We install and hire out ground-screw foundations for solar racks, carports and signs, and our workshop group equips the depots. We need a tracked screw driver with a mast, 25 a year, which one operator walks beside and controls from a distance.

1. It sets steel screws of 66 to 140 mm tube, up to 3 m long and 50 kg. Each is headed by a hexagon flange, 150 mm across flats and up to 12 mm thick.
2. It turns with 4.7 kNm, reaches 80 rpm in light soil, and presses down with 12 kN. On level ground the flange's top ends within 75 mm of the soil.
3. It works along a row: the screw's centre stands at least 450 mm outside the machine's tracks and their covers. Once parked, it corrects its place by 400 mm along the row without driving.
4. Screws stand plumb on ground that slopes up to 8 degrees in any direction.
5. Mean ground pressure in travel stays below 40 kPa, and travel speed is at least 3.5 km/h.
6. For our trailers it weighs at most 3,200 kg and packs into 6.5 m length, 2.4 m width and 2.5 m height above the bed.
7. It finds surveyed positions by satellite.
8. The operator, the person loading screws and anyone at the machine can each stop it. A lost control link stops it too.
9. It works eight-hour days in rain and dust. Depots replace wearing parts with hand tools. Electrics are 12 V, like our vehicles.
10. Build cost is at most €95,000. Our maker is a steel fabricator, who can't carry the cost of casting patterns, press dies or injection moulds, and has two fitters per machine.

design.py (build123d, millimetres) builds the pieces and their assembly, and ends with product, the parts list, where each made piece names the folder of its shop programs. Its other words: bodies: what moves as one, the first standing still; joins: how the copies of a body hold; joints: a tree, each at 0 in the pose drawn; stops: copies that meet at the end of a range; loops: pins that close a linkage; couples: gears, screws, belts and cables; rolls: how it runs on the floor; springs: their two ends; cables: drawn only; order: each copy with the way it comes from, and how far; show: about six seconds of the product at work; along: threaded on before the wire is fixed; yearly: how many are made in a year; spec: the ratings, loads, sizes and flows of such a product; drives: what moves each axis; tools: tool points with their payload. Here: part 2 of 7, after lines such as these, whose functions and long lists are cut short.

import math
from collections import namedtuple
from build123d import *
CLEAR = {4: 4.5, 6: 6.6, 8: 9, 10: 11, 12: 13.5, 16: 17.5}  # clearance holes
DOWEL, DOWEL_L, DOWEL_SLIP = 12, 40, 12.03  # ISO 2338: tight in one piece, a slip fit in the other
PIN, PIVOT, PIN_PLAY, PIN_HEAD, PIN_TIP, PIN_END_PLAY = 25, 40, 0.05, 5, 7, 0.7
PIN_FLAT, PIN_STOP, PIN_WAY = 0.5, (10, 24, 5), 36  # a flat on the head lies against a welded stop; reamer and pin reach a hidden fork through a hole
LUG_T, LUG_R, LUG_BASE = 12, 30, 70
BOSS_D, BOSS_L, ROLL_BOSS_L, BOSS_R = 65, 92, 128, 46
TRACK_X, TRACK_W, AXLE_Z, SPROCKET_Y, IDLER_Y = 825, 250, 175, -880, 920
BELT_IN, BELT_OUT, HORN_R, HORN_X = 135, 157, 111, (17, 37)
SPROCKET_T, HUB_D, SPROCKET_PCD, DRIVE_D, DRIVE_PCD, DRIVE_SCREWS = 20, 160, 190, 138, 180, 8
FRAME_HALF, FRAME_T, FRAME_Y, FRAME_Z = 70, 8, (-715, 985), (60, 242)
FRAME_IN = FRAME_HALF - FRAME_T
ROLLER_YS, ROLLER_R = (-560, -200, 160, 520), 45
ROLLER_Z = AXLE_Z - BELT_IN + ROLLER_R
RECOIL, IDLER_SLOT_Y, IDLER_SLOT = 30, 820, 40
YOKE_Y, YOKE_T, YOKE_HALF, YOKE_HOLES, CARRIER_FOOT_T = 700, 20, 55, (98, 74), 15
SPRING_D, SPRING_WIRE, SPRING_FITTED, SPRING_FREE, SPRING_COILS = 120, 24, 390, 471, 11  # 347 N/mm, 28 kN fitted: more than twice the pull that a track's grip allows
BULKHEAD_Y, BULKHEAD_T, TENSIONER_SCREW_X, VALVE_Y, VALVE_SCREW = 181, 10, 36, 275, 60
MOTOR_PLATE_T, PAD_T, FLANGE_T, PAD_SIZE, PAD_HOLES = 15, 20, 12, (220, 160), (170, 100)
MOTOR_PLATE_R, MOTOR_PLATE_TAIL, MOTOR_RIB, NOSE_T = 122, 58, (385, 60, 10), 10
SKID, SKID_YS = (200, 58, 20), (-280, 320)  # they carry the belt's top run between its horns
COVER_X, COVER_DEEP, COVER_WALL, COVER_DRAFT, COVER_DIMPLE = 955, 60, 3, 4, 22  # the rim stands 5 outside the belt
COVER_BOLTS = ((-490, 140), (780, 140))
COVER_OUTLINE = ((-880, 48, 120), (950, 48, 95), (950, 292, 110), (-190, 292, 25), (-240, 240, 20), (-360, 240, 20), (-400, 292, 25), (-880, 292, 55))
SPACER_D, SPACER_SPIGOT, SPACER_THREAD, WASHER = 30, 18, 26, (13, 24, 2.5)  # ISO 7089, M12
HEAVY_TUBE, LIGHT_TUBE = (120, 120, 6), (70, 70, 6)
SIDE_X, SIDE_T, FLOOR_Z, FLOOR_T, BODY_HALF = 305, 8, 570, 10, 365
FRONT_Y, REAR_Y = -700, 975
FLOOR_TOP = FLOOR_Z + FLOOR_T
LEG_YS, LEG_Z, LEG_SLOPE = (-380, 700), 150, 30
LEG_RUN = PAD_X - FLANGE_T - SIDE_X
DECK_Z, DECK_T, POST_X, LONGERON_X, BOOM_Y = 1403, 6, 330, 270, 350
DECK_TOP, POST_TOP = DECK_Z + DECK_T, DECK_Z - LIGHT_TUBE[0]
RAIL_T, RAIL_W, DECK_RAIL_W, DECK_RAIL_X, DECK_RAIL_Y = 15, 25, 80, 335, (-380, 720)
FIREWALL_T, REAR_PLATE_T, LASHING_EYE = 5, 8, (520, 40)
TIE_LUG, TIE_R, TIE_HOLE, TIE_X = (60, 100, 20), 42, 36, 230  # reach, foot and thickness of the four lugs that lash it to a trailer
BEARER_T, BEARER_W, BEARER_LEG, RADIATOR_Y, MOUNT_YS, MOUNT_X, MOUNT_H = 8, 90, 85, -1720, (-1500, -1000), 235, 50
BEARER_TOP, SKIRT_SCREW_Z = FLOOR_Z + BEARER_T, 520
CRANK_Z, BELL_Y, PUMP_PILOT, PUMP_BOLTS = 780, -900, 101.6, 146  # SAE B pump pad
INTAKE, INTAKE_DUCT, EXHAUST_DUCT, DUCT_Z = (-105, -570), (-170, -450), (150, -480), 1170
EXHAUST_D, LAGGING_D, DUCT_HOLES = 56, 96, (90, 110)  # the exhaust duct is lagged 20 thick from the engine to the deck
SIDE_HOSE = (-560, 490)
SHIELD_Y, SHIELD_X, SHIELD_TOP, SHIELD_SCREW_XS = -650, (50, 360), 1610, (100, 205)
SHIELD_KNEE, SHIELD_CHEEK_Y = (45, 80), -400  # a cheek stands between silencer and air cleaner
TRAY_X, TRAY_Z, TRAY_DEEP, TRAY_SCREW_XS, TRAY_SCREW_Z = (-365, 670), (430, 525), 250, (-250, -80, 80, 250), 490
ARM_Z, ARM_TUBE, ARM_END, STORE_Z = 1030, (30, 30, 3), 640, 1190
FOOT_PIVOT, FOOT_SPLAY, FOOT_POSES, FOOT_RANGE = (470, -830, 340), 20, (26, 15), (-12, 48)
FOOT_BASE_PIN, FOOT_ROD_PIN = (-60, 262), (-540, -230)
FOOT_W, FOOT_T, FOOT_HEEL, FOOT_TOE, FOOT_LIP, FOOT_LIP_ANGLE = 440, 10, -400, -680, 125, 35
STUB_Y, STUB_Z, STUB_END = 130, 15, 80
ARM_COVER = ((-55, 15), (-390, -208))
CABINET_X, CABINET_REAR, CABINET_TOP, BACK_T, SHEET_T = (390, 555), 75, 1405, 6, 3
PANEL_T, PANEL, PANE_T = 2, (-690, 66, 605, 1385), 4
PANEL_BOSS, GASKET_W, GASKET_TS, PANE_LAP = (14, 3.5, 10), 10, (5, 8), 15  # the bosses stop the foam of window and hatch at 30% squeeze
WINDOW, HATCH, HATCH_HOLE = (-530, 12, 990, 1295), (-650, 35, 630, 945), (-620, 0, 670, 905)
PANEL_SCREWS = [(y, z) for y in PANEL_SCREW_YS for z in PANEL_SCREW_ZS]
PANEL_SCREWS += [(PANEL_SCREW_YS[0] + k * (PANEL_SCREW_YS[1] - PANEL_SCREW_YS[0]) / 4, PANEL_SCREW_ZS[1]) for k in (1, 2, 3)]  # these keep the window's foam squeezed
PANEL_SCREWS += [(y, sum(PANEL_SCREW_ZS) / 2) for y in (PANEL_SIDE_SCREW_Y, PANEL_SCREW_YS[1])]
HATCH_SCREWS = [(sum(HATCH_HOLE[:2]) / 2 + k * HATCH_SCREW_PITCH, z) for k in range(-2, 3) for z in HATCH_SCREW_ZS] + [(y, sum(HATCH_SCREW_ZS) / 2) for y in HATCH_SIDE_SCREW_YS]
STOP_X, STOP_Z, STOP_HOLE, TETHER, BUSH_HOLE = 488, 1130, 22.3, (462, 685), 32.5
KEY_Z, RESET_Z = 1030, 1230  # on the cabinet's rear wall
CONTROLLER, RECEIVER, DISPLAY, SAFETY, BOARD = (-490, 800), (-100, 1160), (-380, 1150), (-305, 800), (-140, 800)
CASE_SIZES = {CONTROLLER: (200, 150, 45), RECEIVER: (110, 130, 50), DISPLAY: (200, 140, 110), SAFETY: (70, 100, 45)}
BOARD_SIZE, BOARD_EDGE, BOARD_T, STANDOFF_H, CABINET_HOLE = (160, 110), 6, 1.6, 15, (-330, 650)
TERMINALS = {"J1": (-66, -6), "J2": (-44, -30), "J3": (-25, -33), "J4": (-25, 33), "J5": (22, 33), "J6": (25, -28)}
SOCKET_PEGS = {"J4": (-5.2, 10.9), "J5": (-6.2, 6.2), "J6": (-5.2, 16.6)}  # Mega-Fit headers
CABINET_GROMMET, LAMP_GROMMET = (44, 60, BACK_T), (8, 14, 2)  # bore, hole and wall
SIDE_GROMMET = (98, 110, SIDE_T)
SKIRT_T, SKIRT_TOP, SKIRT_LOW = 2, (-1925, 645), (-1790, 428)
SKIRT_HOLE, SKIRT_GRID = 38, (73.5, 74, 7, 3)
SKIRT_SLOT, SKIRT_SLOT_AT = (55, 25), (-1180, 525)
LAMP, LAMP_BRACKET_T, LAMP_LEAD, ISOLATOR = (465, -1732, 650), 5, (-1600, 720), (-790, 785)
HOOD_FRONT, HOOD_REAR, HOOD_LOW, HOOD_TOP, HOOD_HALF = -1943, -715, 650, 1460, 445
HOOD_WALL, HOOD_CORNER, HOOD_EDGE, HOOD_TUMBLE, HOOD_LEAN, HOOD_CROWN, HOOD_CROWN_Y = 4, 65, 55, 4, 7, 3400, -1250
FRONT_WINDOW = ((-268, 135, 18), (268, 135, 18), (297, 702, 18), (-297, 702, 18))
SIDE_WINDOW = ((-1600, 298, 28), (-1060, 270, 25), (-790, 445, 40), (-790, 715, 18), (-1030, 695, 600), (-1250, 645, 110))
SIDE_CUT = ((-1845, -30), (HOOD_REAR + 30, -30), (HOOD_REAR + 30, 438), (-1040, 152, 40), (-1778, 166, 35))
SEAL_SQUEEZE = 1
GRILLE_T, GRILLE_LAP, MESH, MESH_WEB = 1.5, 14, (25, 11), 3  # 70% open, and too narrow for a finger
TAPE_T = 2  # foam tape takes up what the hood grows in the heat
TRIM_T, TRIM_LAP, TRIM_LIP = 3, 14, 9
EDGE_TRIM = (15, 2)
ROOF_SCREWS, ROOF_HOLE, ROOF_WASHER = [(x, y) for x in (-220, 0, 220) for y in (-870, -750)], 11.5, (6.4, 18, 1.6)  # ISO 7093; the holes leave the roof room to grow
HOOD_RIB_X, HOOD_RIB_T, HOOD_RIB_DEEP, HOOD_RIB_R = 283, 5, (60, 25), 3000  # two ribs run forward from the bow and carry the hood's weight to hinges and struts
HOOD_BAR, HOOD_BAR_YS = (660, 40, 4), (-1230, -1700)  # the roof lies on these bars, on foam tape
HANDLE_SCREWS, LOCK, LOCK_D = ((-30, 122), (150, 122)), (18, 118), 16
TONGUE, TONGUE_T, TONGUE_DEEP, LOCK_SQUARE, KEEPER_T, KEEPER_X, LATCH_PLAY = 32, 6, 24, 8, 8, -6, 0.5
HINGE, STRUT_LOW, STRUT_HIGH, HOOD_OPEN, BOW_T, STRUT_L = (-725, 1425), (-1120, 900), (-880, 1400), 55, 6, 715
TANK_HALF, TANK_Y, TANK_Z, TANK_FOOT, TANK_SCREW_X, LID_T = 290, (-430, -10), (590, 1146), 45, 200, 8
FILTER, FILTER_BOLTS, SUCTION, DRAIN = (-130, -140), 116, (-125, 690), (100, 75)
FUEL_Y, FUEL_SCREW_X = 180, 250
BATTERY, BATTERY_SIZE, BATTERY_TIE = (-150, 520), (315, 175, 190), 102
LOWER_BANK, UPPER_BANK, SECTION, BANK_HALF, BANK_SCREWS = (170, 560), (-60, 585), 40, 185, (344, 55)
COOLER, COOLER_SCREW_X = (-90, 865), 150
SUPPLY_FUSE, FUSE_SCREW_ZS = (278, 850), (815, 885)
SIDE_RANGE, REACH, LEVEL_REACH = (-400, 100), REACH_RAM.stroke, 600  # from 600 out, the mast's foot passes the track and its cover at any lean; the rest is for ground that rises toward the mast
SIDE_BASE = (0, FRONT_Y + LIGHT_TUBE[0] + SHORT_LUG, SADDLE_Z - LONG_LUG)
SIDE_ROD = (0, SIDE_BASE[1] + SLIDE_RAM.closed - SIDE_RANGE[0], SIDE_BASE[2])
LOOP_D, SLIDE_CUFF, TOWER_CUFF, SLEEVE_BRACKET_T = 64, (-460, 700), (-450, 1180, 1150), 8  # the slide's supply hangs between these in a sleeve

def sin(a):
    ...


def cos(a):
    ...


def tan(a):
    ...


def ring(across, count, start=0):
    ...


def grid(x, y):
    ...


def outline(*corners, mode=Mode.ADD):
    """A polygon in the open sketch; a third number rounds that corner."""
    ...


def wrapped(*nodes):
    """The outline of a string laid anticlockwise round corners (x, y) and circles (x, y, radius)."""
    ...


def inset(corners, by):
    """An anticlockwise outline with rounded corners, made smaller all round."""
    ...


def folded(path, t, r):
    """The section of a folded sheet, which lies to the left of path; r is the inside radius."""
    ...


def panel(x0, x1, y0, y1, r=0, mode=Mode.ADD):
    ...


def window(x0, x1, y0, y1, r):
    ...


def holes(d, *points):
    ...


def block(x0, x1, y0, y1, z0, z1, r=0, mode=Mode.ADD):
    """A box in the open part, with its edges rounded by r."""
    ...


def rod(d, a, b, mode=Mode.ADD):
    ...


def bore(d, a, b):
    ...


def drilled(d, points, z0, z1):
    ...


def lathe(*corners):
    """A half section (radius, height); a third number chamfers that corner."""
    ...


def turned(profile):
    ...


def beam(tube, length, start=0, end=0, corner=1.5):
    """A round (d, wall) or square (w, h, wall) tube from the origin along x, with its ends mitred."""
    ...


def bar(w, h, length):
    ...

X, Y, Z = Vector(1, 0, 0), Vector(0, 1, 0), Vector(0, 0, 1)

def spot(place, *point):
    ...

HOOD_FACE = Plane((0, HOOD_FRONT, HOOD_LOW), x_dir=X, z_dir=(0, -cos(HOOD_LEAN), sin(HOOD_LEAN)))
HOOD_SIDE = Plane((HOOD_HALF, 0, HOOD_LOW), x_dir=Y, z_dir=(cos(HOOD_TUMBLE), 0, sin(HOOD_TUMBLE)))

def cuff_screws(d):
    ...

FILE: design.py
def make_travel_hub():
    with BuildPart() as part:
        face = -SPROCKET_T / 2
        add(turned(lathe((60.05, -49.8), (80, -49.8), (80, -28), (107, -28), (107, face), (HUB_D / 2, face), (HUB_D / 2, 100, 8), (0, 100), (0, 60.2), (60.05, 60.2))))
        drilled(12, ring(SPROCKET_PCD, DRIVE_SCREWS), -28, face)
    return part.part


def make_roller():
    waist = ROLLER_R - (BELT_IN - HORN_R) - 0.5
    return turned(lathe((15.05, -60), (ROLLER_R, -60, 2), (ROLLER_R, -40, 3), (waist, -39), (waist, 39), (ROLLER_R, 40, 3), (ROLLER_R, 60, 2), (15.05, 60)))


def make_roller_shaft():
    half = [(0, FRAME_IN - 28), (8, FRAME_IN - 28), (8, FRAME_IN), (20, FRAME_IN), (20, 60.2), (15, 60.2)]
    return turned(half + [(r, -z) for r, z in half[::-1]])


def make_idler():
    half = [(17.55, 36), (45, 36), (45, 8), (110, 8), (115, 14), (BELT_IN - 0.05, 14, 2)]
    return turned(lathe(*half, *[(c[0], -c[1], *c[2:]) for c in half[::-1]]))


def make_idler_carrier():
    face = YOKE_Y + YOKE_T
    with BuildPart() as part:
        rod(35, (-40, IDLER_Y, 0), (40, IDLER_Y, 0))
        block(36.3, FRAME_IN - 0.5, face, IDLER_Y + 40, -22, 22)
        block(36.3, FRAME_IN - 0.5, face, face + CARRIER_FOOT_T, 5 - YOKE_HALF, YOKE_HALF - 5)
        block(50, FRAME_HALF, IDLER_SLOT_Y + RECOIL, IDLER_Y + 40, 0.3 - IDLER_SLOT / 2, IDLER_SLOT / 2 - 0.3)
        for x, z in grid(*YOKE_HOLES)[2:]:
            bore(CLEAR[12], (x, face, z), (x, face + CARRIER_FOOT_T, z))
        mirror(about=Plane.YZ)
    return part.part


def make_yoke():
    with BuildPart() as part:
        with BuildSketch(Plane.XZ):
            panel(1 - FRAME_IN, FRAME_IN - 1, -YOKE_HALF, YOKE_HALF, 12)
            holes(20.5, (0, 0))
            holes(12, *grid(*YOKE_HOLES))
        extrude(amount=-YOKE_T)
    return part.part


def make_tensioner():
    base, seat = BULKHEAD_Y + BULKHEAD_T, YOKE_Y - SPRING_FITTED
    with BuildPart() as part:
        block(-50, 50, base, base + 18, -25, 25)
        for d, y0, y1 in ((36, base, VALVE_Y - 40), (60, VALVE_Y - 45, seat), (SPRING_D, seat - 15, seat), (SPRING_D - 2 * SPRING_WIRE - 6, seat, YOKE_Y - RECOIL - 20), (20, seat, YOKE_Y + 45)):
            rod(d, (0, y0, 0), (0, y1, 0))
        rod(19, (0, VALVE_Y, 0), (36, VALVE_Y, 0))  # grease valve with a 1/8 NPT nipple
        rod(7, (0, VALVE_Y, 0), (48, VALVE_Y, 0))
        for s in (-1, 1):
            bore(12, (s * TENSIONER_SCREW_X, base, 0), (s * TENSIONER_SCREW_X, base + 18, 0))
    return part.part


def make_recoil_spring():
    return turned([(SPRING_D / 2 - SPRING_WIRE, 0), (SPRING_D / 2, 0), (SPRING_D / 2, SPRING_FITTED), (SPRING_D / 2 - SPRING_WIRE, SPRING_FITTED)])


VALVE_SCREWS = [(VALVE_Y + s * VALVE_SCREW, AXLE_Z) for s in (-1, 1)]


def frame_wall(outer):
    (y0, y1), (z0, z1) = FRAME_Y, FRAME_Z
    with BuildPart() as part:
        with BuildSketch(Plane.YZ):
            outline((y0, z0), (y1 - 45, z0), (y1, z0 + 45), (y1, z1), (y0, z1))
            window(IDLER_SLOT_Y, y1 + 10, AXLE_Z - IDLER_SLOT / 2, AXLE_Z + IDLER_SLOT / 2, 0)
            holes(CLEAR[16], *[(y, ROLLER_Z) for y in ROLLER_YS])
            if outer:
                window(VALVE_Y - 42, VALVE_Y + 42, AXLE_Z - 30, AXLE_Z + 30, 10)
                holes(8, *VALVE_SCREWS)
            else:  # the reamer runs out behind each pad's dowel
                holes(14, *[(y, LEG_Z) for y in LEG_YS])
        extrude(amount=FRAME_T / 2, both=True)
    return part.part


def make_outer_frame_wall():
    return frame_wall(True)


def make_inner_frame_wall():
    return frame_wall(False)


def make_frame_top():
    with BuildPart() as part:
        with BuildSketch():
            panel(-FRAME_HALF, FRAME_HALF, *FRAME_Y)
            window(-22, 22, YOKE_Y + 50, FRAME_Y[1] + 30, 15)
        extrude(amount=FRAME_T)
    return part.part


def make_bulkhead():
    with BuildPart() as part:
        with BuildSketch(Plane.XZ):
            panel(-FRAME_IN, FRAME_IN, AXLE_Z - 40, FRAME_Z[1])
            holes(CLEAR[12], (-TENSIONER_SCREW_X, AXLE_Z), (TENSIONER_SCREW_X, AXLE_Z))
        extrude(amount=-BULKHEAD_T)
    return part.part


def make_frame_nose():
    """It ties both walls and the top together where the motor plate leaves them."""
    with BuildPart() as part:
        with BuildSketch(Plane.XZ):
            panel(-FRAME_IN, FRAME_IN, FRAME_Z[0] + 10, FRAME_Z[1])
        extrude(amount=-NOSE_T)
    return part.part


def make_track_skid():
    length, high, thick = SKID
    with BuildPart() as part:
        with BuildSketch(Plane.YZ):
            outline((-length / 2, 0), (length / 2, 0), (length / 2, high - 18, 10), (length / 2 - 45, high, 80), (45 - length / 2, high, 80), (-length / 2, high - 18, 10))
        extrude(amount=thick / 2, both=True)
    return part.part


def make_valve_cover():
    with BuildPart() as part:
        with BuildSketch(Plane.YZ):
            panel(VALVE_Y - 75, VALVE_Y + 75, AXLE_Z - 40, AXLE_Z + 40, 12)
            holes(CLEAR[8], *VALVE_SCREWS)
        extrude(amount=SHEET_T / 2, both=True)
    return part.part


def make_motor_plate():
    """Its tail runs back to the first leg's pad."""
    tail = LEG_YS[0] - PAD_SIZE[0] / 2
    with BuildPart() as part:
        with BuildSketch(Plane.YZ):
            wrapped((SPROCKET_Y, AXLE_Z, MOTOR_PLATE_R), (tail, AXLE_Z - MOTOR_PLATE_TAIL), (tail, AXLE_Z + MOTOR_PLATE_TAIL))
            with Locations((SPROCKET_Y, AXLE_Z)):
                holes(DRIVE_D + 0.4, (0, 0))
                holes(CLEAR[12], *ring(DRIVE_PCD, DRIVE_SCREWS))
        extrude(amount=MOTOR_PLATE_T / 2, both=True)
    return part.part


MOTOR_RIB_SLOPE = math.degrees(math.asin((MOTOR_PLATE_R - MOTOR_PLATE_TAIL) / MOTOR_RIB[0]))


def make_motor_rib():
    """One stands along each edge of the motor plate, highest where the frame ends."""
    length, high, thick = MOTOR_RIB
    with BuildPart() as part:
        with BuildSketch():
            outline((0, 0), (length, 0), (length, 20), (260, high, 40), (110, high, 40), (0, 20))
        extrude(amount=thick / 2, both=True)
    return part.part


def leg_plate(t, hole, dowel):
    with BuildPart() as part:
        with BuildSketch(Plane.YZ):
            RectangleRounded(*PAD_SIZE, 12)
            holes(hole, *grid(*PAD_HOLES))
            holes(dowel, (0, 0))
        extrude(amount=t / 2, both=True)
    return part.part


def make_frame_pad():
    return leg_plate(PAD_T, 16, DOWEL)


def make_leg_flange():
    return leg_plate(FLANGE_T, CLEAR[16], DOWEL_SLIP)


SPACER_L = COVER_X + COVER_DEEP - COVER_DIMPLE - TRACK_X - FRAME_HALF
SPACER_PROFILE = lathe((0, 0), (SPACER_D / 2, 0, 1), (SPACER_D / 2, SPACER_L - COVER_WALL, 1), (SPACER_SPIGOT / 2, SPACER_L - COVER_WALL), (SPACER_SPIGOT / 2, SPACER_L, 0.5), (0, SPACER_L))


def make_cover_spacer():
    with BuildPart() as part:
        add(turned(SPACER_PROFILE))
        drilled(12, [(0, 0)], SPACER_L - SPACER_THREAD, SPACER_L)
    return part.part


def cover_form(wall, start=0):
    """The solid inside a track cover, or with no wall the cover's outside; it lies on its rim."""
    with BuildPart() as form:
        with BuildSketch(Plane.XY.offset(start)):
            outline(*inset(COVER_OUTLINE, wall / cos(COVER_DRAFT) + start * tan(COVER_DRAFT)))
        extrude(amount=COVER_DEEP - wall - start, taper=COVER_DRAFT)
        fillet(form.edges().group_by(Axis.Z)[-1], 12 - wall)
        floor, r = COVER_DEEP - COVER_DIMPLE - wall, 17 + wall * tan(30)
        with Locations(*[(y, z, floor) for y, z in COVER_BOLTS]):
            Cone(r, r + 30 * tan(30), 30, align=(Align.CENTER, Align.CENTER, Align.MIN), mode=Mode.SUBTRACT)
    return form.part


def make_near_track_cover():
    with BuildPart() as part:
        add(cover_form(0))
        add(cover_form(COVER_WALL, -5), mode=Mode.SUBTRACT)
        drilled(SPACER_SPIGOT + 1.5, COVER_BOLTS, 0, COVER_DEEP)
    return part.part


def make_far_track_cover():
    return mirror(make_near_track_cover(), Plane.YZ)


# ================================================================ chassis and tower
def make_side_plate():
    y, z = STRUT_LOW
    with BuildPart() as part:
        with BuildSketch(Plane.YZ):
            outline((RADIATOR_Y - 50, 480), (-1050, 445, 100), (-880, 280, 60), (820, 305, 60), (REAR_Y, 420), (REAR_Y, FLOOR_Z), (y + 50, FLOOR_Z), (y + 18, z + 22, 15), (y - 18, z + 22, 15), (y - 70, FLOOR_Z), (RADIATOR_Y - 50, FLOOR_Z))
            holes(6, STRUT_LOW)
            holes(SIDE_GROMMET[1], SIDE_HOSE)
            window(-200, 520, 380, 490, 50)
        extrude(amount=SIDE_T / 2, both=True)
    return part.part


def make_cross_tube():
    return beam(HEAVY_TUBE, 2 * (SIDE_X - SIDE_T))


def make_leg():
    return beam(HEAVY_TUBE, LEG_RUN / cos(LEG_SLOPE), LEG_SLOPE, LEG_SLOPE)


TANK_SCREWS = [(s * TANK_SCREW_X, y) for y in (TANK_Y[0] - 30, TANK_Y[1] + 30) for s in (-1, 1)]
FUEL_SCREWS = [(s * FUEL_SCREW_X, FUEL_Y) for s in (-1, 1)]
BATTERY_SCREWS = [(BATTERY[0], BATTERY[1] + s * BATTERY_TIE) for s in (-1, 1)]
COOLER_SCREWS = [(COOLER[0] + s * COOLER_SCREW_X, COOLER[1] - 55) for s in (-1, 1)]
BANK_HOLES = grid(*BANK_SCREWS)
LOWER_BANK_SCREWS = [(LOWER_BANK[0] - v, LOWER_BANK[1] + u) for u, v in BANK_HOLES]


def make_floor():
    with BuildPart() as part:
        with BuildSketch():
            outline((-BODY_HALF, FRONT_Y), (CABINET_X[1], FRONT_Y), (CABINET_X[1], CABINET_REAR), (BODY_HALF, CABINET_REAR, 10), (BODY_HALF, REAR_Y), (-BODY_HALF, REAR_Y))
            window(-220, 220, TANK_Y[0] + 30, TANK_Y[1] - 30, 40)
            window(40, 110, 400, 720, 30)
            holes(10, *TANK_SCREWS, *FUEL_SCREWS, *COOLER_SCREWS, *LOWER_BANK_SCREWS)
            holes(CLEAR[10], *BATTERY_SCREWS)
        extrude(amount=FLOOR_T)
    return part.part


def make_rear_plate():
    with BuildPart() as part:
        with BuildSketch(Plane.XZ):
            panel(-BODY_HALF, BODY_HALF, 410, FLOOR_TOP, 8)
            holes(8, *[(x, TRAY_SCREW_Z) for x in TRAY_SCREW_XS])
        extrude(amount=-REAR_PLATE_T)
    return part.part


def make_post():
    return beam(LIGHT_TUBE, POST_TOP - FLOOR_TOP)


ARM_SCREW_ZS, STORE_SCREW_ZS = (ARM_Z - 32, ARM_Z + 32), (STORE_Z + 22, STORE_Z + 47)


def make_arm_post():
    with BuildPart() as part:
        add(make_post())
        for z in ARM_SCREW_ZS + STORE_SCREW_ZS:
            bore(6, (z - FLOOR_TOP, -LIGHT_TUBE[0], 0), (z - FLOOR_TOP, 0, 0))
    return part.part


def make_top_cross_beam():
    return beam(LIGHT_TUBE, 2 * BODY_HALF)


def make_longeron():
    start = FRONT_Y + LIGHT_TUBE[0]
    with BuildPart() as part:
        add(beam(LIGHT_TUBE, REAR_Y - LIGHT_TUBE[0] - start))
        bore(PIN_WAY, (SIDE_BASE[1] - start, -LIGHT_TUBE[0], 0), (SIDE_BASE[1] - start, LIGHT_TUBE[0], 0))
    return part.part


def make_deck_rail():
    return bar(DECK_RAIL_W, RAIL_T, DECK_RAIL_Y[1] - DECK_RAIL_Y[0])


INTAKE_SCREWS = [(INTAKE[0] + s * 110 * cos(25), INTAKE[1] + s * 110 * sin(25)) for s in (-1, 1)]
SILENCER_SCREWS = [(EXHAUST_DUCT[0] + x, EXHAUST_DUCT[1] + 72) for x in (-35, 60)]
SHIELD_SCREWS = [(x, SHIELD_Y + 38) for x in SHIELD_SCREW_XS]


def make_deck():
    half, step = DECK_RAIL_X - DECK_RAIL_W - 5, DECK_RAIL_Y[0] - 10
    with BuildPart() as part:
        with BuildSketch():
            outline((-BODY_HALF, FRONT_Y), (BODY_HALF, FRONT_Y), (BODY_HALF, step, 10), (half, step), (half, REAR_Y - 20), (-half, REAR_Y - 20), (-half, step), (-BODY_HALF, step, 10))
            window(-48, 48, SIDE_ROD[1] + SIDE_RANGE[0] - 55, SIDE_ROD[1] + SIDE_RANGE[1] + 55, 20)
            holes(76, INTAKE_DUCT, EXHAUST_DUCT)
            holes(6, *INTAKE_SCREWS, *SILENCER_SCREWS, *SHIELD_SCREWS)
        extrude(amount=DECK_T)
    return part.part


def make_firewall():
    x, lift = CABINET_X[1], (520, 1470)
    with BuildPart() as part:
        with BuildSketch(Plane.XZ):
            outline((-420, FLOOR_Z), (x, FLOOR_Z), (x, CABINET_TOP + 20), (lift[0], lift[1] + 75, 18), (lift[0] - 45, CABINET_TOP, 20), (BODY_HALF, CABINET_TOP), (BODY_HALF, DECK_Z), (-420, DECK_Z, 40))
            holes(24, (lift[0], lift[1] - 12))
            holes(STOP_HOLE, (STOP_X, STOP_Z))
            holes(BUSH_HOLE, TETHER)
            holes(4, *[(SUPPLY_FUSE[0], z) for z in FUSE_SCREW_ZS])
            window(-260, 260, 610, 960, 60)
            for d, (u, _) in zip(DUCT_HOLES, (INTAKE_DUCT, EXHAUST_DUCT)):
                holes(d, (u, DUCT_Z))
        extrude(amount=FIREWALL_T)
    return part.part


def make_lashing_eye():
    with BuildPart() as part:
        with BuildSketch(Plane.XZ):
            wrapped((35, 0), (-35, 0), (0, -135, 35))
            holes(30, (0, -135))
        extrude(amount=LUG_T / 2, both=True)
    return part.part


def make_tie_lug():
    """It stands fore and aft on a cross tube, so that a chain pulls in its plane."""
    reach, base, thick = TIE_LUG
    with BuildPart() as part:
        with BuildSketch():
            wrapped((0, base / 2), (0, -base / 2), (reach, 0, TIE_R))
            holes(TIE_HOLE, (reach, 0))
        extrude(amount=thick / 2, both=True)
    return part.part


def cuff_holes(x, y):
    with Locations((x, y)):
        holes(LOOP_D + 2, (0, 0))
        holes(6, *cuff_screws(LOOP_D))


def make_sleeve_bracket():
    """It wraps the corner of the far rear post."""
    (x, y, z), inner = TOWER_CUFF, LIGHT_TUBE[0] / 2 - POST_X
    with BuildPart() as part:
        with BuildSketch(Plane.XY.offset(z)):
            outline((-BODY_HALF, REAR_Y - 60), (-BODY_HALF, REAR_Y), (inner - 10, REAR_Y), (x + 80, y + 50, 15), (x - 80, y + 50, 15), (x - 80, y - 50, 30), (-BODY_HALF - 25, REAR_Y - 60, 10))
            cuff_holes(x, y)
        extrude(amount=SLEEVE_BRACKET_T)
    return part.part


def make_bearer():
    half = BODY_HALF - SKIRT_T
    with BuildPart() as part:
        with BuildSketch(Plane.XZ):
            folded([(half, BEARER_TOP - BEARER_LEG), (half, BEARER_TOP), (-half, BEARER_TOP), (-half, BEARER_TOP - BEARER_LEG)], BEARER_T, 18)
        extrude(amount=BEARER_W / 2, both=True)
        drilled(CLEAR[12], [(-MOUNT_X, 0), (MOUNT_X, 0)], FLOOR_Z, BEARER_TOP)
        bore(8, (-BODY_HALF, 0, SKIRT_SCREW_Z), (BODY_HALF, 0, SKIRT_SCREW_Z))
    return part.part


def make_hinge_lug():
    wall = FRONT_Y - FIREWALL_T
    with BuildPart() as part:
        with BuildSketch(Plane.YZ):
            wrapped((wall, DECK_Z - 80), (wall, DECK_Z), (*HINGE, 14), (wall - 20, DECK_Z - 80))
            holes(8.2, HINGE)
        extrude(amount=5, both=True)
    return part.part


def make_tray():
    (x0, x1), (z0, z1), y0, r = TRAY_X, TRAY_Z, REAR_Y + REAR_PLATE_T, 4
    y1, edge = y0 + TRAY_DEEP, r + SHEET_T
    with BuildPart() as part:
        with BuildSketch(Plane.YZ.offset(x0)):
            folded([(y0, z1), (y0, z0), (y1, z0), (y1, z1)], SHEET_T, r)
        extrude(amount=x1 - x0)
        with BuildSketch(Plane.XZ.offset(-y0 - edge - 4)):
            folded([(x1 - 20, z0), (x1 + 10, z0), (x1 + 10 + (z1 - z0) / tan(55), z1)], SHEET_T, r)
        extrude(amount=2 * edge + 8 - TRAY_DEEP)
        for x in TRAY_SCREW_XS:
            bore(CLEAR[8], (x, y0, TRAY_SCREW_Z), (x, y0 + SHEET_T, TRAY_SCREW_Z))
    return part.part


ARM_FACE = REAR_Y - LIGHT_TUBE[0]


def make_arm_root():
    with BuildPart() as part:
        with BuildSketch(Plane.XZ):
            with Locations((POST_X, ARM_Z)):
                RectangleRounded(64, 92, 14)
            holes(CLEAR[6], *[(POST_X, z) for z in ARM_SCREW_ZS])
        extrude(amount=8)
    return part.part


def make_side_arm():
    return beam(ARM_TUBE, ARM_END - POST_X + 25)


def make_arm_fork():
    """Holds the radio remote."""
    with BuildPart() as part:
        with BuildSketch(Plane.XZ):
            folded([(55, 55), (0, 55), (0, -55), (55, -55)], SHEET_T, 4)
        extrude(amount=30, both=True)
    return part.part


STORE_SCREWS = [(x, ARM_FACE - 55) for x in (POST_X - 20, POST_X + 20)]


def make_accumulator_bracket():
    with BuildPart() as part:
        with BuildSketch(Plane.YZ.offset(POST_X - LIGHT_TUBE[0] / 2)):
            folded([(ARM_FACE - 85, STORE_Z - 20), (ARM_FACE, STORE_Z - 20), (ARM_FACE, STORE_Z + 60)], 4, 6)
        extrude(amount=LIGHT_TUBE[0])
        drilled(CLEAR[8], STORE_SCREWS, STORE_Z - 20, STORE_Z)
        for z in STORE_SCREW_ZS:
            bore(CLEAR[6], (POST_X, ARM_FACE, z), (POST_X, ARM_FACE - 4, z))
    return part.part


def make_accumulator():
    y, top = STORE_SCREWS[0][1], STORE_Z - 20
    with BuildPart() as part:
        rod(96, (235, y, top - 58), (455, y, top - 58))
        fillet(part.edges().filter_by(GeomType.CIRCLE), 32)
        rod(26, (215, y, top - 58), (240, y, top - 58))
        for x, _ in STORE_SCREWS:
            block(x - 12, x + 12, y - 22, y + 22, top - 25, top)
        drilled(8, STORE_SCREWS, top - 16, top)
    return part.part


SHIELD_FRONT = [(SHIELD_Y + SHIELD_KNEE[0], SHIELD_TOP), (SHIELD_Y, SHIELD_TOP - SHIELD_KNEE[1]), (SHIELD_Y, DECK_TOP)]


def make_exhaust_shield():
    with BuildPart() as part:
        with BuildSketch(Plane.YZ.offset(SHIELD_X[0])):
            folded([(SHIELD_Y + 110, SHIELD_TOP), *SHIELD_FRONT, (SHIELD_Y + 55, DECK_TOP)], SHEET_T, 4)
        extrude(amount=SHIELD_X[1] - SHIELD_X[0])
        drilled(CLEAR[6], SHIELD_SCREWS, DECK_TOP, DECK_TOP + SHEET_T)
    return part.part


def make_shield_cheek():
    """It hides the silencer from the air cleaner."""
    with BuildPart() as part:
        with BuildSketch(Plane.YZ.offset(SHIELD_X[0])):
            outline(*[(y, z, 7) for y, z in SHIELD_FRONT], (SHIELD_CHEEK_Y, DECK_TOP, 7), (SHIELD_CHEEK_Y, SHIELD_TOP, 30))
        extrude(amount=-SHEET_T)
    return part.part


# ================================================================ feet: the pivot is the x axis, and the foot points to -y
STUB_START = (SIDE_X - FOOT_PIVOT[0] + STUB_Y * sin(FOOT_SPLAY)) / cos(FOOT_SPLAY)
FOOT_TOP = FOOT_T - FOOT_PIVOT[2]


def make_foot_stub():
    return beam(HEAVY_TUBE, STUB_END - STUB_START, FOOT_SPLAY)


def make_foot_cheek():
    face, top = STUB_Y - HEAVY_TUBE[0] / 2, STUB_Z + HEAVY_TUBE[0] / 2
    with BuildPart() as part:
        with BuildSketch(Plane.YZ):
            wrapped((0, 0, BOSS_R), (face, top - HEAVY_TUBE[0]), (face, top), (STUB_Y, top), (STUB_Y, top + 25), (*FOOT_BASE_PIN, LUG_R + 2))
            holes(PIVOT, (0, 0))
            holes(PIN, FOOT_BASE_PIN)
        extrude(amount=LUG_T / 2, both=True)
    return part.part


def make_foot_arm():
    y, z = FOOT_ROD_PIN
    with BuildPart() as part:
        with BuildSketch(Plane.YZ):
            wrapped((0, 0, BOSS_R), ARM_COVER[0], ARM_COVER[1], (y + 50, z - 42), (y + 28, z - 30), (y, z, LUG_R - 1), (y - 110, FOOT_TOP), (FOOT_HEEL - 30, FOOT_TOP))
            holes(BOSS_D + 0.4, (0, 0))
            holes(PIN, FOOT_ROD_PIN)
        extrude(amount=LUG_T / 2, both=True)
    return part.part


def make_arm_cover():
    return bar(80, 6, math.dist(*ARM_COVER) - 20)


def make_foot_plate():
    z = -FOOT_PIVOT[2]
    with BuildPart() as part:
        with BuildSketch(Plane.YZ):
            folded([(FOOT_TOE - FOOT_LIP * cos(FOOT_LIP_ANGLE), z + FOOT_LIP * sin(FOOT_LIP_ANGLE)), (FOOT_TOE, z), (FOOT_HEEL, z)], FOOT_T, 24)
        extrude(amount=FOOT_W / 2, both=True)
    return part.part


# ================================================================ cabinet
BACK_X, PANEL_IN = CABINET_X[0] + BACK_T, CABINET_X[1] + PANEL_BOSS[1]


def case_screws(case):
    return [(case[0] + s * (CASE_SIZES[case][0] / 2 + 10), case[1]) for s in (-1, 1)]


BOARD_HOLES = [(s * (BOARD_SIZE[0] / 2 - BOARD_EDGE), t * (BOARD_SIZE[1] / 2 - BOARD_EDGE)) for s in (-1, 0, 1) for t in (-1, 1)]
BOARD_SCREWS = [(BOARD[0] + u, BOARD[1] + v) for u, v in BOARD_HOLES]


def make_cabinet_back():
    with BuildPart() as part:
        with BuildSketch(Plane.YZ.offset(CABINET_X[0])):
            panel(FRONT_Y, CABINET_REAR, FLOOR_TOP, CABINET_TOP)
            holes(6, *[p for case in CASE_SIZES for p in case_screws(case)])
            holes(4, *BOARD_SCREWS)
            holes(CABINET_GROMMET[1], CABINET_HOLE)
        extrude(amount=BACK_T)
    return part.part


def grown(box, by):
    return box[0] - by, box[1] + by, box[2] - by, box[3] + by


PANE_HOLE = grown(WINDOW, PANE_LAP + 3)


def make_cabinet():
    x, r = CABINET_X[1], 6
    y, z = CABINET_REAR - r - SHEET_T - 4, CABINET_TOP - r - SHEET_T - 4
    with BuildPart() as part:
        with BuildSketch(Plane.YZ.offset(x)):
            panel(FRONT_Y, y, FLOOR_TOP, z)
            window(*PANE_HOLE, 10)
            window(*HATCH_HOLE, 10)
            holes(PANEL_BOSS[2] + 0.3, *PANEL_SCREWS, *HATCH_SCREWS)
        extrude(amount=-SHEET_T)
        with BuildSketch(Plane.XZ.offset(-FRONT_Y)):
            folded([(x, z), (x, CABINET_TOP), (BACK_X, CABINET_TOP)], SHEET_T, r)
        extrude(amount=FRONT_Y - y)
        with BuildSketch(Plane.XY.offset(FLOOR_TOP)):
            folded([(x, y), (x, CABINET_REAR), (BACK_X, CABINET_REAR)], SHEET_T, r)
        extrude(amount=z - FLOOR_TOP)
        block(BACK_X, x - r - SHEET_T - 4, y, CABINET_REAR, CABINET_TOP - SHEET_T, CABINET_TOP)  # the flanges meet; the weld that fills their corner is left out
        block(BACK_X, x - r - SHEET_T - 4, CABINET_REAR - SHEET_T, CABINET_REAR, z, CABINET_TOP - SHEET_T - 1)
        for high in (KEY_Z, STOP_Z, RESET_Z):
            bore(STOP_HOLE, (STOP_X, CABINET_REAR - SHEET_T, high), (STOP_X, CABINET_REAR, high))
    return part.part


def make_front_panel():
    with BuildPart() as part:
        with BuildSketch(Plane.YZ.offset(PANEL_IN)):
            panel(*PANEL, 25)
            window(*WINDOW, 10)
            window(*grown(HATCH_HOLE, GASKET_W + 2), 22)
            holes(CLEAR[6], *PANEL_SCREWS, *HATCH_SCREWS)
        extrude(amount=PANEL_T)
    return part.part


def make_pane():
    with BuildPart() as part:
        with BuildSketch(Plane.YZ.offset(PANEL_IN)):
            panel(*grown(WINDOW, PANE_LAP), 10)
        extrude(amount=-PANE_T)
    return part.part


def make_hatch():
    with BuildPart() as part:
        with BuildSketch(Plane.YZ.offset(PANEL_IN + PANEL_T)):
            panel(*HATCH, 8)
            holes(CLEAR[6], *HATCH_SCREWS)
        extrude(amount=PANEL_T)
    return part.part


def make_panel_boss():
    flange, high, body = PANEL_BOSS
    return turned([(0, -12), (body / 2, -12), (body / 2, 0), (flange / 2, 0), (flange / 2, high), (3, high), (3, high - 12), (0, high - 12)])

def gasket(opening, x, thick):
    """It is stuck to the cover at x, and drawn at its free thickness."""
    with BuildPart() as part:
        with BuildSketch(Plane.YZ.offset(x)):
            panel(*grown(opening, GASKET_W), 10 + GASKET_W)
            window(*opening, 10)
        extrude(amount=-thick)
    return part.part


def make_window_gasket():
    return gasket(PANE_HOLE, PANEL_IN, GASKET_TS[0])


def make_hatch_gasket():
    return gasket(HATCH_HOLE, PANEL_IN + PANEL_T, GASKET_TS[1])


def make_case(length, width, height):
    """An electronic unit with two ears and a row of keyed sockets on its -y side."""
    with BuildPart() as part:
        block(-length / 2, length / 2, -width / 2, width / 2, 0, height, r=4)
        block(-length / 2 - 20, length / 2 + 20, -12, 12, 0, 5)
        for x in (-length / 4, 0, length / 4):
            rod(min(20, length / 5), (x, 0, 18), (x, -width / 2 - 14, 18))
        drilled(CLEAR[6], [(s * (length / 2 + 10), 0) for s in (-1, 1)], 0, 5)
    return part.part


def make_board():
    with BuildPart() as part:
        with BuildSketch():
            Rectangle(*BOARD_SIZE)
            holes(4.3, *BOARD_HOLES)
            holes(3, *[(TERMINALS[name][0] + x, TERMINALS[name][1] - 6) for name, xs in SOCKET_PEGS.items() for x in xs])
        extrude(amount=BOARD_T)
    return part.part


def make_standoff():
    with BuildPart() as part:
        with BuildSketch():
            RegularPolygon(3.5, 6, major_radius=False)
        extrude(amount=STANDOFF_H)
        rod(4, (0, 0, -8), (0, 0, 0))
        drilled(4, [(0, 0)], STANDOFF_H - 9, STANDOFF_H)
    return part.part


def make_stop_button():
    return turned([(0, -13), (11, -13), (11, 0), (14.75, 0), (14.75, 11), (9, 11), (9, 20), (30, 20), (30, 27), (24, 36), (12, 41), (0, 42)])


def make_key_switch():
    with BuildPart() as part:
        add(turned(lathe((0, -13), (11, -13), (11, 0), (15, 0), (15, 9, 1), (9.5, 9), (9.5, 14), (0, 14))))
        block(-1.2, 1.2, -4, 4, 14, 22)
        block(-2, 2, -11, 11, 20, 42, r=1.5)
    return part.part


def make_reset_button():
    return turned(lathe((0, -13), (11, -13), (11, 0), (14.75, 0), (14.75, 11, 1), (11.25, 11), (11.25, 10), (0, 10)))


def make_stop_contacts():
    with BuildPart() as part:
        rod(29, (0, 0, -13), (0, 0, 0))
        block(-15, 15, -19, 19, -45, -12)
        drilled(22, [(0, 0)], -13, 0)
    return part.part


def make_tether_socket():
    return turned(lathe((0, -12), (16, -12), (16, 0), (34, 0), (34, 10), (22, 12), (22, 34, 5), (0, 34)))


def make_panel_nut():
    with BuildPart() as part:
        with BuildSketch():
            RegularPolygon(19.5, 6, major_radius=False)
            holes(32, (0, 0))
        extrude(amount=6)
    return part.part


# ================================================================ skirt and hood
def make_skirt():
    (y0, z0), (y1, z1) = SKIRT_TOP, SKIRT_LOW
    slope = Plane((0, y0, z0), x_dir=X, z_dir=(0, z1 - z0, y0 - y1))
    with BuildPart() as part:
        with BuildSketch(Plane.YZ):
            folded([(y1 + 110, z1), (y1, z1), (y0, z0), (y0 - 32, z0)][::-1], SKIRT_T, 3)
        extrude(amount=BODY_HALF - SKIRT_T, both=True)
        with BuildSketch(slope):
            with Locations((0, -138)):
                with GridLocations(*SKIRT_GRID):
                    Circle(SKIRT_HOLE / 2)
            with Locations((-318, -110), (318, -110)):
                SlotOverall(80, SKIRT_HOLE, rotation=90)
        extrude(amount=2 * SKIRT_T, both=True, mode=Mode.SUBTRACT)
    return part.part


def skirt_side(near):
    wall = FRONT_Y - FIREWALL_T - 2
    with BuildPart() as part:
        with BuildSketch(Plane.YZ):
            outline((SKIRT_TOP[0], SKIRT_TOP[1] + SKIRT_T), SKIRT_LOW, (wall, SKIRT_LOW[1]), (wall, 1110), (-1040, 850, 60), (-1860, 850, 40))
            holes(CLEAR[8], *[(y, SKIRT_SCREW_Z) for y in (RADIATOR_Y, *MOUNT_YS)])
            holes(LAMP_GROMMET[1], LAMP_LEAD)
            with Locations((-1835, 580)):
                SlotOverall(75, SKIRT_HOLE, rotation=110, mode=Mode.SUBTRACT)
            with Locations(SKIRT_SLOT_AT):
                SlotOverall(*SKIRT_SLOT, rotation=90, mode=Mode.SUBTRACT)
            if near:
                holes(BUSH_HOLE, ISOLATOR)
        extrude(amount=SKIRT_T / 2, both=True)
    return part.part


def make_near_skirt_side():
    return skirt_side(True)


def make_far_skirt_side():
    return skirt_side(False)


def make_hood_seal():
    with BuildPart() as part:
        with BuildSketch(Plane.XY.offset(SKIRT_TOP[1] + SKIRT_T)):
            panel(-BODY_HALF + SKIRT_T, BODY_HALF - SKIRT_T, SKIRT_TOP[0] - 30, SKIRT_TOP[0] - 6)
        extrude(amount=HOOD_LOW + SEAL_SQUEEZE - SKIRT_TOP[1] - SKIRT_T)
    return part.part


def make_isolator():
    return turned(lathe((0, -12), (16, -12), (16, 0), (38, 0), (38, 16, 4), (22, 16), (22, 42, 6), (0, 42)))


def make_lamp_bracket():
    with BuildPart() as part:
        with BuildSketch(Plane.XZ):
            folded([(LAMP[0] + 45, LAMP[2]), (BODY_HALF, LAMP[2]), (BODY_HALF, LAMP[2] - 60)], LAMP_BRACKET_T, 8)
        extrude(amount=35, both=True)
        drilled(CLEAR[10], [(LAMP[0], 0)], LAMP[2] - LAMP_BRACKET_T, LAMP[2])
    return part.part


def make_lamp():
    with BuildPart() as part:
        block(-65, 65, -30, 32, 24, 146, r=12)
        block(-25, 25, -18, 18, 0, 30)
        block(-56, 56, -30, -24, 33, 137, mode=Mode.SUBTRACT)
        drilled(10, [(0, 0)], 0, 18)
    return part.part


def make_lamp_lens():
    with BuildPart() as part:
        block(-56, 56, -31, -24, 33, 137)
    return part.part


def hood_form(wall, low=HOOD_LOW, rear=HOOD_REAR):
    """The solid inside the hood, or with no wall the hood's outside."""
    front = lambda z: HOOD_FRONT + wall / cos(HOOD_LEAN) + (z - HOOD_LOW) * tan(HOOD_LEAN)
    side = lambda z: HOOD_HALF - wall / cos(HOOD_TUMBLE) - (z - HOOD_LOW) * tan(HOOD_TUMBLE)
    top, sweep = HOOD_TOP - wall, 16
    crown = lambda a: (HOOD_CROWN_Y - (HOOD_CROWN - wall) * sin(a), HOOD_TOP - HOOD_CROWN + (HOOD_CROWN - wall) * cos(a))
    with BuildPart() as form:
        with BuildSketch(Plane.YZ):
            with BuildLine():
                Polyline(crown(sweep), (crown(sweep)[0], low), (rear, low), (rear, top), crown(0))
                ThreePointArc(crown(0), crown(sweep / 2), crown(sweep))
            make_face()
            outline((front(low), low), (rear, low), (rear, HOOD_TOP + 50), (front(HOOD_TOP + 50), HOOD_TOP + 50), mode=Mode.INTERSECT)
        extrude(amount=HOOD_HALF + 50, both=True)
        for s in (-1, 1):
            split(bisect_by=Plane((s * side(low), 0, low), z_dir=(-s * cos(HOOD_TUMBLE), 0, -sin(HOOD_TUMBLE))))
        fillet([e for e in form.edges() if e.center().Y < HOOD_CROWN_Y and abs((e % 0.5).Z) > 0.9], HOOD_CORNER - wall)
        fillet([e for e in form.edges() if e.center().Z > HOOD_TOP - 150 and e.center().Y < rear - 1 and abs(e.center().Y - HOOD_CROWN_Y) > 1], HOOD_EDGE - wall)
    return form.part


def make_hood():
    with BuildPart() as part:
        add(hood_form(0))
        add(hood_form(HOOD_WALL, HOOD_LOW - 10, HOOD_REAR + 10), mode=Mode.SUBTRACT)
        with BuildSketch(HOOD_FACE):
            outline(*FRONT_WINDOW)
            with Locations(*HANDLE_SCREWS):
                Circle(CLEAR[6] / 2)
            with Locations(LOCK):
                Circle(LOCK_D / 2 + 0.5)
        extrude(amount=10, both=True, mode=Mode.SUBTRACT)
        with BuildSketch(HOOD_SIDE):
            outline(*SIDE_WINDOW)
            outline(*SIDE_CUT)
        cuts = extrude(amount=10, both=True, mode=Mode.SUBTRACT)
        mirror(cuts, Plane.YZ, mode=Mode.SUBTRACT)
        drilled(ROOF_HOLE, ROOF_SCREWS, HOOD_TOP - HOOD_WALL, HOOD_TOP)
    return part.part


def grille(opening, screws=()):
    with BuildSketch() as sheet:
        outline(*inset(opening, -GRILLE_LAP))
        if screws:
            window(screws[0][0] - 15, screws[1][0] + 15, 0, screws[0][1] + 8, 0)
    with BuildSketch() as field:
        outline(*inset(opening, -2))
    face, span, (long, wide), slots = field.sketch.face(), field.sketch.bounding_box(), MESH, []
    steps = lambda a, b, size: [k * (size + MESH_WEB) for k in range(math.ceil((a + size / 2) / (size + MESH_WEB)), math.floor((b - size / 2) / (size + MESH_WEB)) + 1)]
    for y in steps(span.min.Y + 1, span.max.Y - 1, wide):
        edges = [(Edge.make_line((span.min.X - 1, v), (span.max.X + 1, v)) & face).bounding_box() for v in (y - wide / 2, y + wide / 2)]
        row = steps(max(edge.min.X for edge in edges), min(edge.max.X for edge in edges), long)
        slots += [Wire.make_polygon([(x + s * long / 2, y + t * wide / 2) for s, t in ((1, 1), (-1, 1), (-1, -1), (1, -1))]) for x in row]
    with BuildPart() as part:
        extrude(Face(sheet.sketch.face().outer_wire(), slots), amount=GRILLE_T, dir=Z, clean=False)
    return part.part


def grille_tape(opening, screws=()):
    with BuildPart() as part:
        with BuildSketch():
            outline(*inset(opening, -GRILLE_LAP))
            outline(*inset(opening, -1), mode=Mode.SUBTRACT)
            if screws:
                window(screws[0][0] - 15, screws[1][0] + 15, 0, screws[0][1] + 20, 0)
        extrude(amount=TAPE_T)
    return part.part


def make_front_grille():
    return grille(FRONT_WINDOW, HANDLE_SCREWS)


def make_side_grille():
    return grille(SIDE_WINDOW)


def make_front_tape():
    return grille_tape(FRONT_WINDOW, HANDLE_SCREWS)


def make_side_tape():
    return grille_tape(SIDE_WINDOW)


def make_hood_trim():
    """A rubber lip along the side cut-out."""
    with BuildPart() as part:
        with BuildSketch():
            outline(*inset(SIDE_CUT, -TRIM_LAP))
            outline(*inset(SIDE_CUT, TRIM_LIP), mode=Mode.SUBTRACT)
            panel(HOOD_FRONT, HOOD_REAR, 0, HOOD_TOP, mode=Mode.INTERSECT)
        extrude(amount=TRIM_T)
    return part.part


def make_edge_trim():
    """A rubber strip along the hood's lower front edge, round both corners to the side cut-outs."""
    (high, thick), low = EDGE_TRIM, HOOD_LOW + SEAL_SQUEEZE
    with BuildPart() as part:
        add(hood_form(-thick))
        add(hood_form(0), mode=Mode.SUBTRACT)
        block(-2 * HOOD_HALF, 2 * HOOD_HALF, HOOD_FRONT - high, SIDE_CUT[0][0], low, low + high, mode=Mode.INTERSECT)
    return part.part


def make_hood_handle():
    (x0, y), (x1, _) = HANDLE_SCREWS
    with BuildPart() as part:
        block(x0 - 25, x0 + 70, y - 20, y + 38, 0, 40, r=6)
        block(x1 - 16, x1 + 16, y - 14, y + 22, 0, 40, r=6)
        rod(22, (x0, y + 8, 27), (x1, y + 8, 27))
        drilled(6, HANDLE_SCREWS, 0, 14)
        drilled(LOCK_D + 0.1, [LOCK], 0, 40)
    return part.part


def make_lock_barrel():
    """It turns a quarter with the key; its standard 8 square carries the tongue."""
    end = 0.5 - TONGUE_DEEP - TONGUE_T
    with BuildPart() as part:
        rod(LOCK_D, (0, 0, -TONGUE_DEEP), (0, 0, 41))
        block(-LOCK_SQUARE / 2, LOCK_SQUARE / 2, -LOCK_SQUARE / 2, LOCK_SQUARE / 2, end, -TONGUE_DEEP)
        block(-1, 1, -4, 4, 30, 41, mode=Mode.SUBTRACT)
        drilled(6, [(0, 0)], end, end + 14)
    return part.part


def make_lock_tongue():
    with BuildPart() as part:
        with BuildSketch(Plane.XY.offset(-TONGUE_DEEP)):
            wrapped((0, 0, 14), (-TONGUE, 0, 10))
            Rectangle(LOCK_SQUARE + 0.3, LOCK_SQUARE + 0.3, mode=Mode.SUBTRACT)
        extrude(amount=-TONGUE_T)
    return part.part


def make_keeper():
    """It reaches up from under the radiator's bearer; the tongue turns sideways into its closed slot, which holds it down and in."""
    at = lambda up, deep, r=0: (*tuple(HOOD_FACE.from_local_coords((0, LOCK[1] + up, -deep)))[1:], r)
    top, low, lip, back = 12 + LATCH_PLAY, -TONGUE - 10, TONGUE_DEEP - LATCH_PLAY, RADIATOR_Y + BEARER_W / 2
    with BuildPart() as part:
        with BuildSketch(Plane.YZ):
            outline(at(top + 14, 10, 8), at(-88, 10, 20), (RADIATOR_Y - 102, FLOOR_Z - 50, 30), (back, FLOOR_Z - 25), (back, FLOOR_Z), (RADIATOR_Y - 85, FLOOR_Z), at(low, 52, 30), at(top + 14, 48, 12))
            outline(at(top, lip), at(low, lip), at(low, lip + 10), at(top, lip + 10), mode=Mode.SUBTRACT)
        extrude(amount=KEEPER_T / 2, both=True)
    return part.part


def make_hood_bow():
    top, low = HOOD_TOP - HOOD_WALL, STRUT_HIGH[1] - 12
    with BuildPart() as part:
        with BuildSketch(Plane.XZ.offset(-HOOD_REAR)):
            folded([(SIDE_X, low), (SIDE_X, top), (-SIDE_X, top), (-SIDE_X, low)], BOW_T, 8)
        extrude(amount=HOOD_REAR - STRUT_HIGH[0] + 25)
        for y, z in (HINGE, STRUT_HIGH):
            bore(6, (-SIDE_X, y, z), (SIDE_X, y, z))
        drilled(6, ROOF_SCREWS, top - BOW_T, top)
    return part.part


def under_roof(y, gap):
    """A place this far under the roof, with its z square to it."""
    crown = min(y, HOOD_CROWN_Y)
    slope = math.degrees(math.asin((HOOD_CROWN_Y - crown) / HOOD_CROWN))
    return Pos(0, HOOD_CROWN_Y + y - crown, HOOD_TOP - HOOD_CROWN) * Rot(slope, 0, 0) * Pos(0, 0, HOOD_CROWN - HOOD_WALL - gap)


def make_hood_rib():
    """The bow and both bars lie on its upper edge, which follows the crown."""
    top, front, (root, tip) = HOOD_TOP - HOOD_WALL - BOW_T, under_roof(HOOD_BAR_YS[-1], BOW_T), HOOD_RIB_DEEP
    nose, chin = (tuple(spot(front, 0, -HOOD_BAR[1] / 2, -down))[1:] for down in (0, tip))
    knee = nose[0] + (top - nose[1]) / tan(front.orientation.X)
    with BuildPart() as part:
        with BuildSketch(Plane.YZ):
            outline((HINGE[0], top), (knee, top, HOOD_RIB_R), nose, (*chin, 8), (knee, top - (root + tip) / 2, HOOD_RIB_R / 2), (STRUT_HIGH[0], top - root, 100), (HINGE[0], top - root, 8))
        extrude(amount=HOOD_RIB_T / 2, both=True)
    return part.part


def make_hood_bar():
    length, width, thick = HOOD_BAR
    return bar(width, thick, length)


def make_roof_tape():
    with BuildPart() as part:
        with BuildSketch():
            Rectangle(*HOOD_BAR[:2])
        extrude(amount=TAPE_T)
    return part.part


def strut_eye(x, way):
    rod(16, (x, 0, -5), (x, 0, 5))
    block(min(x, x + way * 21), max(x, x + way * 21), -6, 6, -5, 5)
    drilled(8.1, [(x, 0)], -5, 5)


def make_strut_tube():
    with BuildPart() as part:
        rod(18, (20, 0, 0), (400, 0, 0))
        bore(8.2, (26, 0, 0), (400, 0, 0))
        strut_eye(0, 1)
    return part.part


def make_strut_rod():
    with BuildPart() as part:
        rod(8, (330, 0, 0), (STRUT_L - 20, 0, 0))
        strut_eye(STRUT_L, -1)
    return part.part


# ================================================================ engine, tanks and valves
ENGINE_Z, ENGINE_FOOT_T = BEARER_TOP + MOUNT_H, 12
ENGINE_FEET = [(s * MOUNT_X, y) for y in MOUNT_YS for s in (-1, 1)]
TURBO_Y, FAN_Z, COOLANT = -1000, 940, ((170, 1230), (-185, 660))


def make_engine_mount():
    return turned(lathe((0, -25), (6, -25), (6, 0), (37.5, 0), (37.5, 3), (34, MOUNT_H / 2), (37.5, MOUNT_H - 3), (37.5, MOUNT_H), (6, MOUNT_H), (6, MOUNT_H - 16), (0, MOUNT_H - 16)))


def make_engine():
    front, z = -1530, CRANK_Z
    with BuildPart() as part:
        block(-150, 150, front, -1000, 660, 900, r=25)  # crankcase
        block(-120, 120, -1430, -1070, 560, 680, r=20)  # sump
        block(-105, 105, front + 20, -1020, 880, 1090, r=14)  # block and head
        block(-85, 85, front + 40, -1040, 1070, 1150, r=28)  # rocker cover
        rod(330, (0, -1010, z), (0, BELL_Y - 30, z))  # SAE 5 flywheel housing
        rod(220, (0, BELL_Y - 40, z), (0, BELL_Y, z))
        rod(150, (0, front - 40, z - 20), (0, front + 10, z - 20))  # pulley
        rod(120, (175, front - 20, 930), (175, -1380, 930))  # alternator
        block(90, 160, front + 30, -1400, 880, 920)
        rod(85, (-175, -1230, 800), (-175, -1005, 800))  # starter
        rod(70, (-130, -1470, 1040), (-130, -1060, 1040))  # inlet manifold
        rod(130, (INTAKE_DUCT[0], -1130, DUCT_Z - 10), (INTAKE_DUCT[0], TURBO_Y - 40, DUCT_Z - 10))  # turbocharger
        rod(64, (INTAKE_DUCT[0], -1100, DUCT_Z), (INTAKE_DUCT[0], TURBO_Y, DUCT_Z))
        rod(50, (INTAKE_DUCT[0], -1090, DUCT_Z), (-130, -1090, 1040))
        rod(150, (EXHAUST_DUCT[0], -1400, DUCT_Z), (EXHAUST_DUCT[0], TURBO_Y - 40, DUCT_Z))  # oxidation catalyst
        block(80, 140, -1140, -1070, 1040, 1130)
        rod(54, (EXHAUST_DUCT[0], -1100, DUCT_Z), (EXHAUST_DUCT[0], TURBO_Y, DUCT_Z))
        block(95, 150, -1330, -1150, 940, 1070, r=6)  # control unit
        rod(90, (0, -1640, FAN_Z), (0, front + 30, FAN_Z))
        add([Pos(0, -1620, FAN_Z) * Rot(0, 360 * k / 7, 0) * Rot(25, 0, 0) * Solid.make_box(180, 4, 70, Plane((25, -2, -35))) for k in range(7)])
        for y in MOUNT_YS:
            block(-MOUNT_X - 35, MOUNT_X + 35, y - 30, y + 30, ENGINE_Z, ENGINE_Z + ENGINE_FOOT_T)
            block(-140, 140, y - 24, y + 24, ENGINE_Z, 700)
        drilled(CLEAR[12], ENGINE_FEET, ENGINE_Z, ENGINE_Z + ENGINE_FOOT_T)
        bore(PUMP_PILOT, (0, BELL_Y, z), (0, BELL_Y - 12, z))
        bore(22.3, (0, BELL_Y, z), (0, BELL_Y - 45, z))
        for s in (-1, 1):
            bore(12, (s * PUMP_BOLTS / 2, BELL_Y, z), (s * PUMP_BOLTS / 2, BELL_Y - 26, z))
    return part.part


PUMP_INLET = Vector(SUCTION[0], CRANK_Z - SUCTION[1], 140)
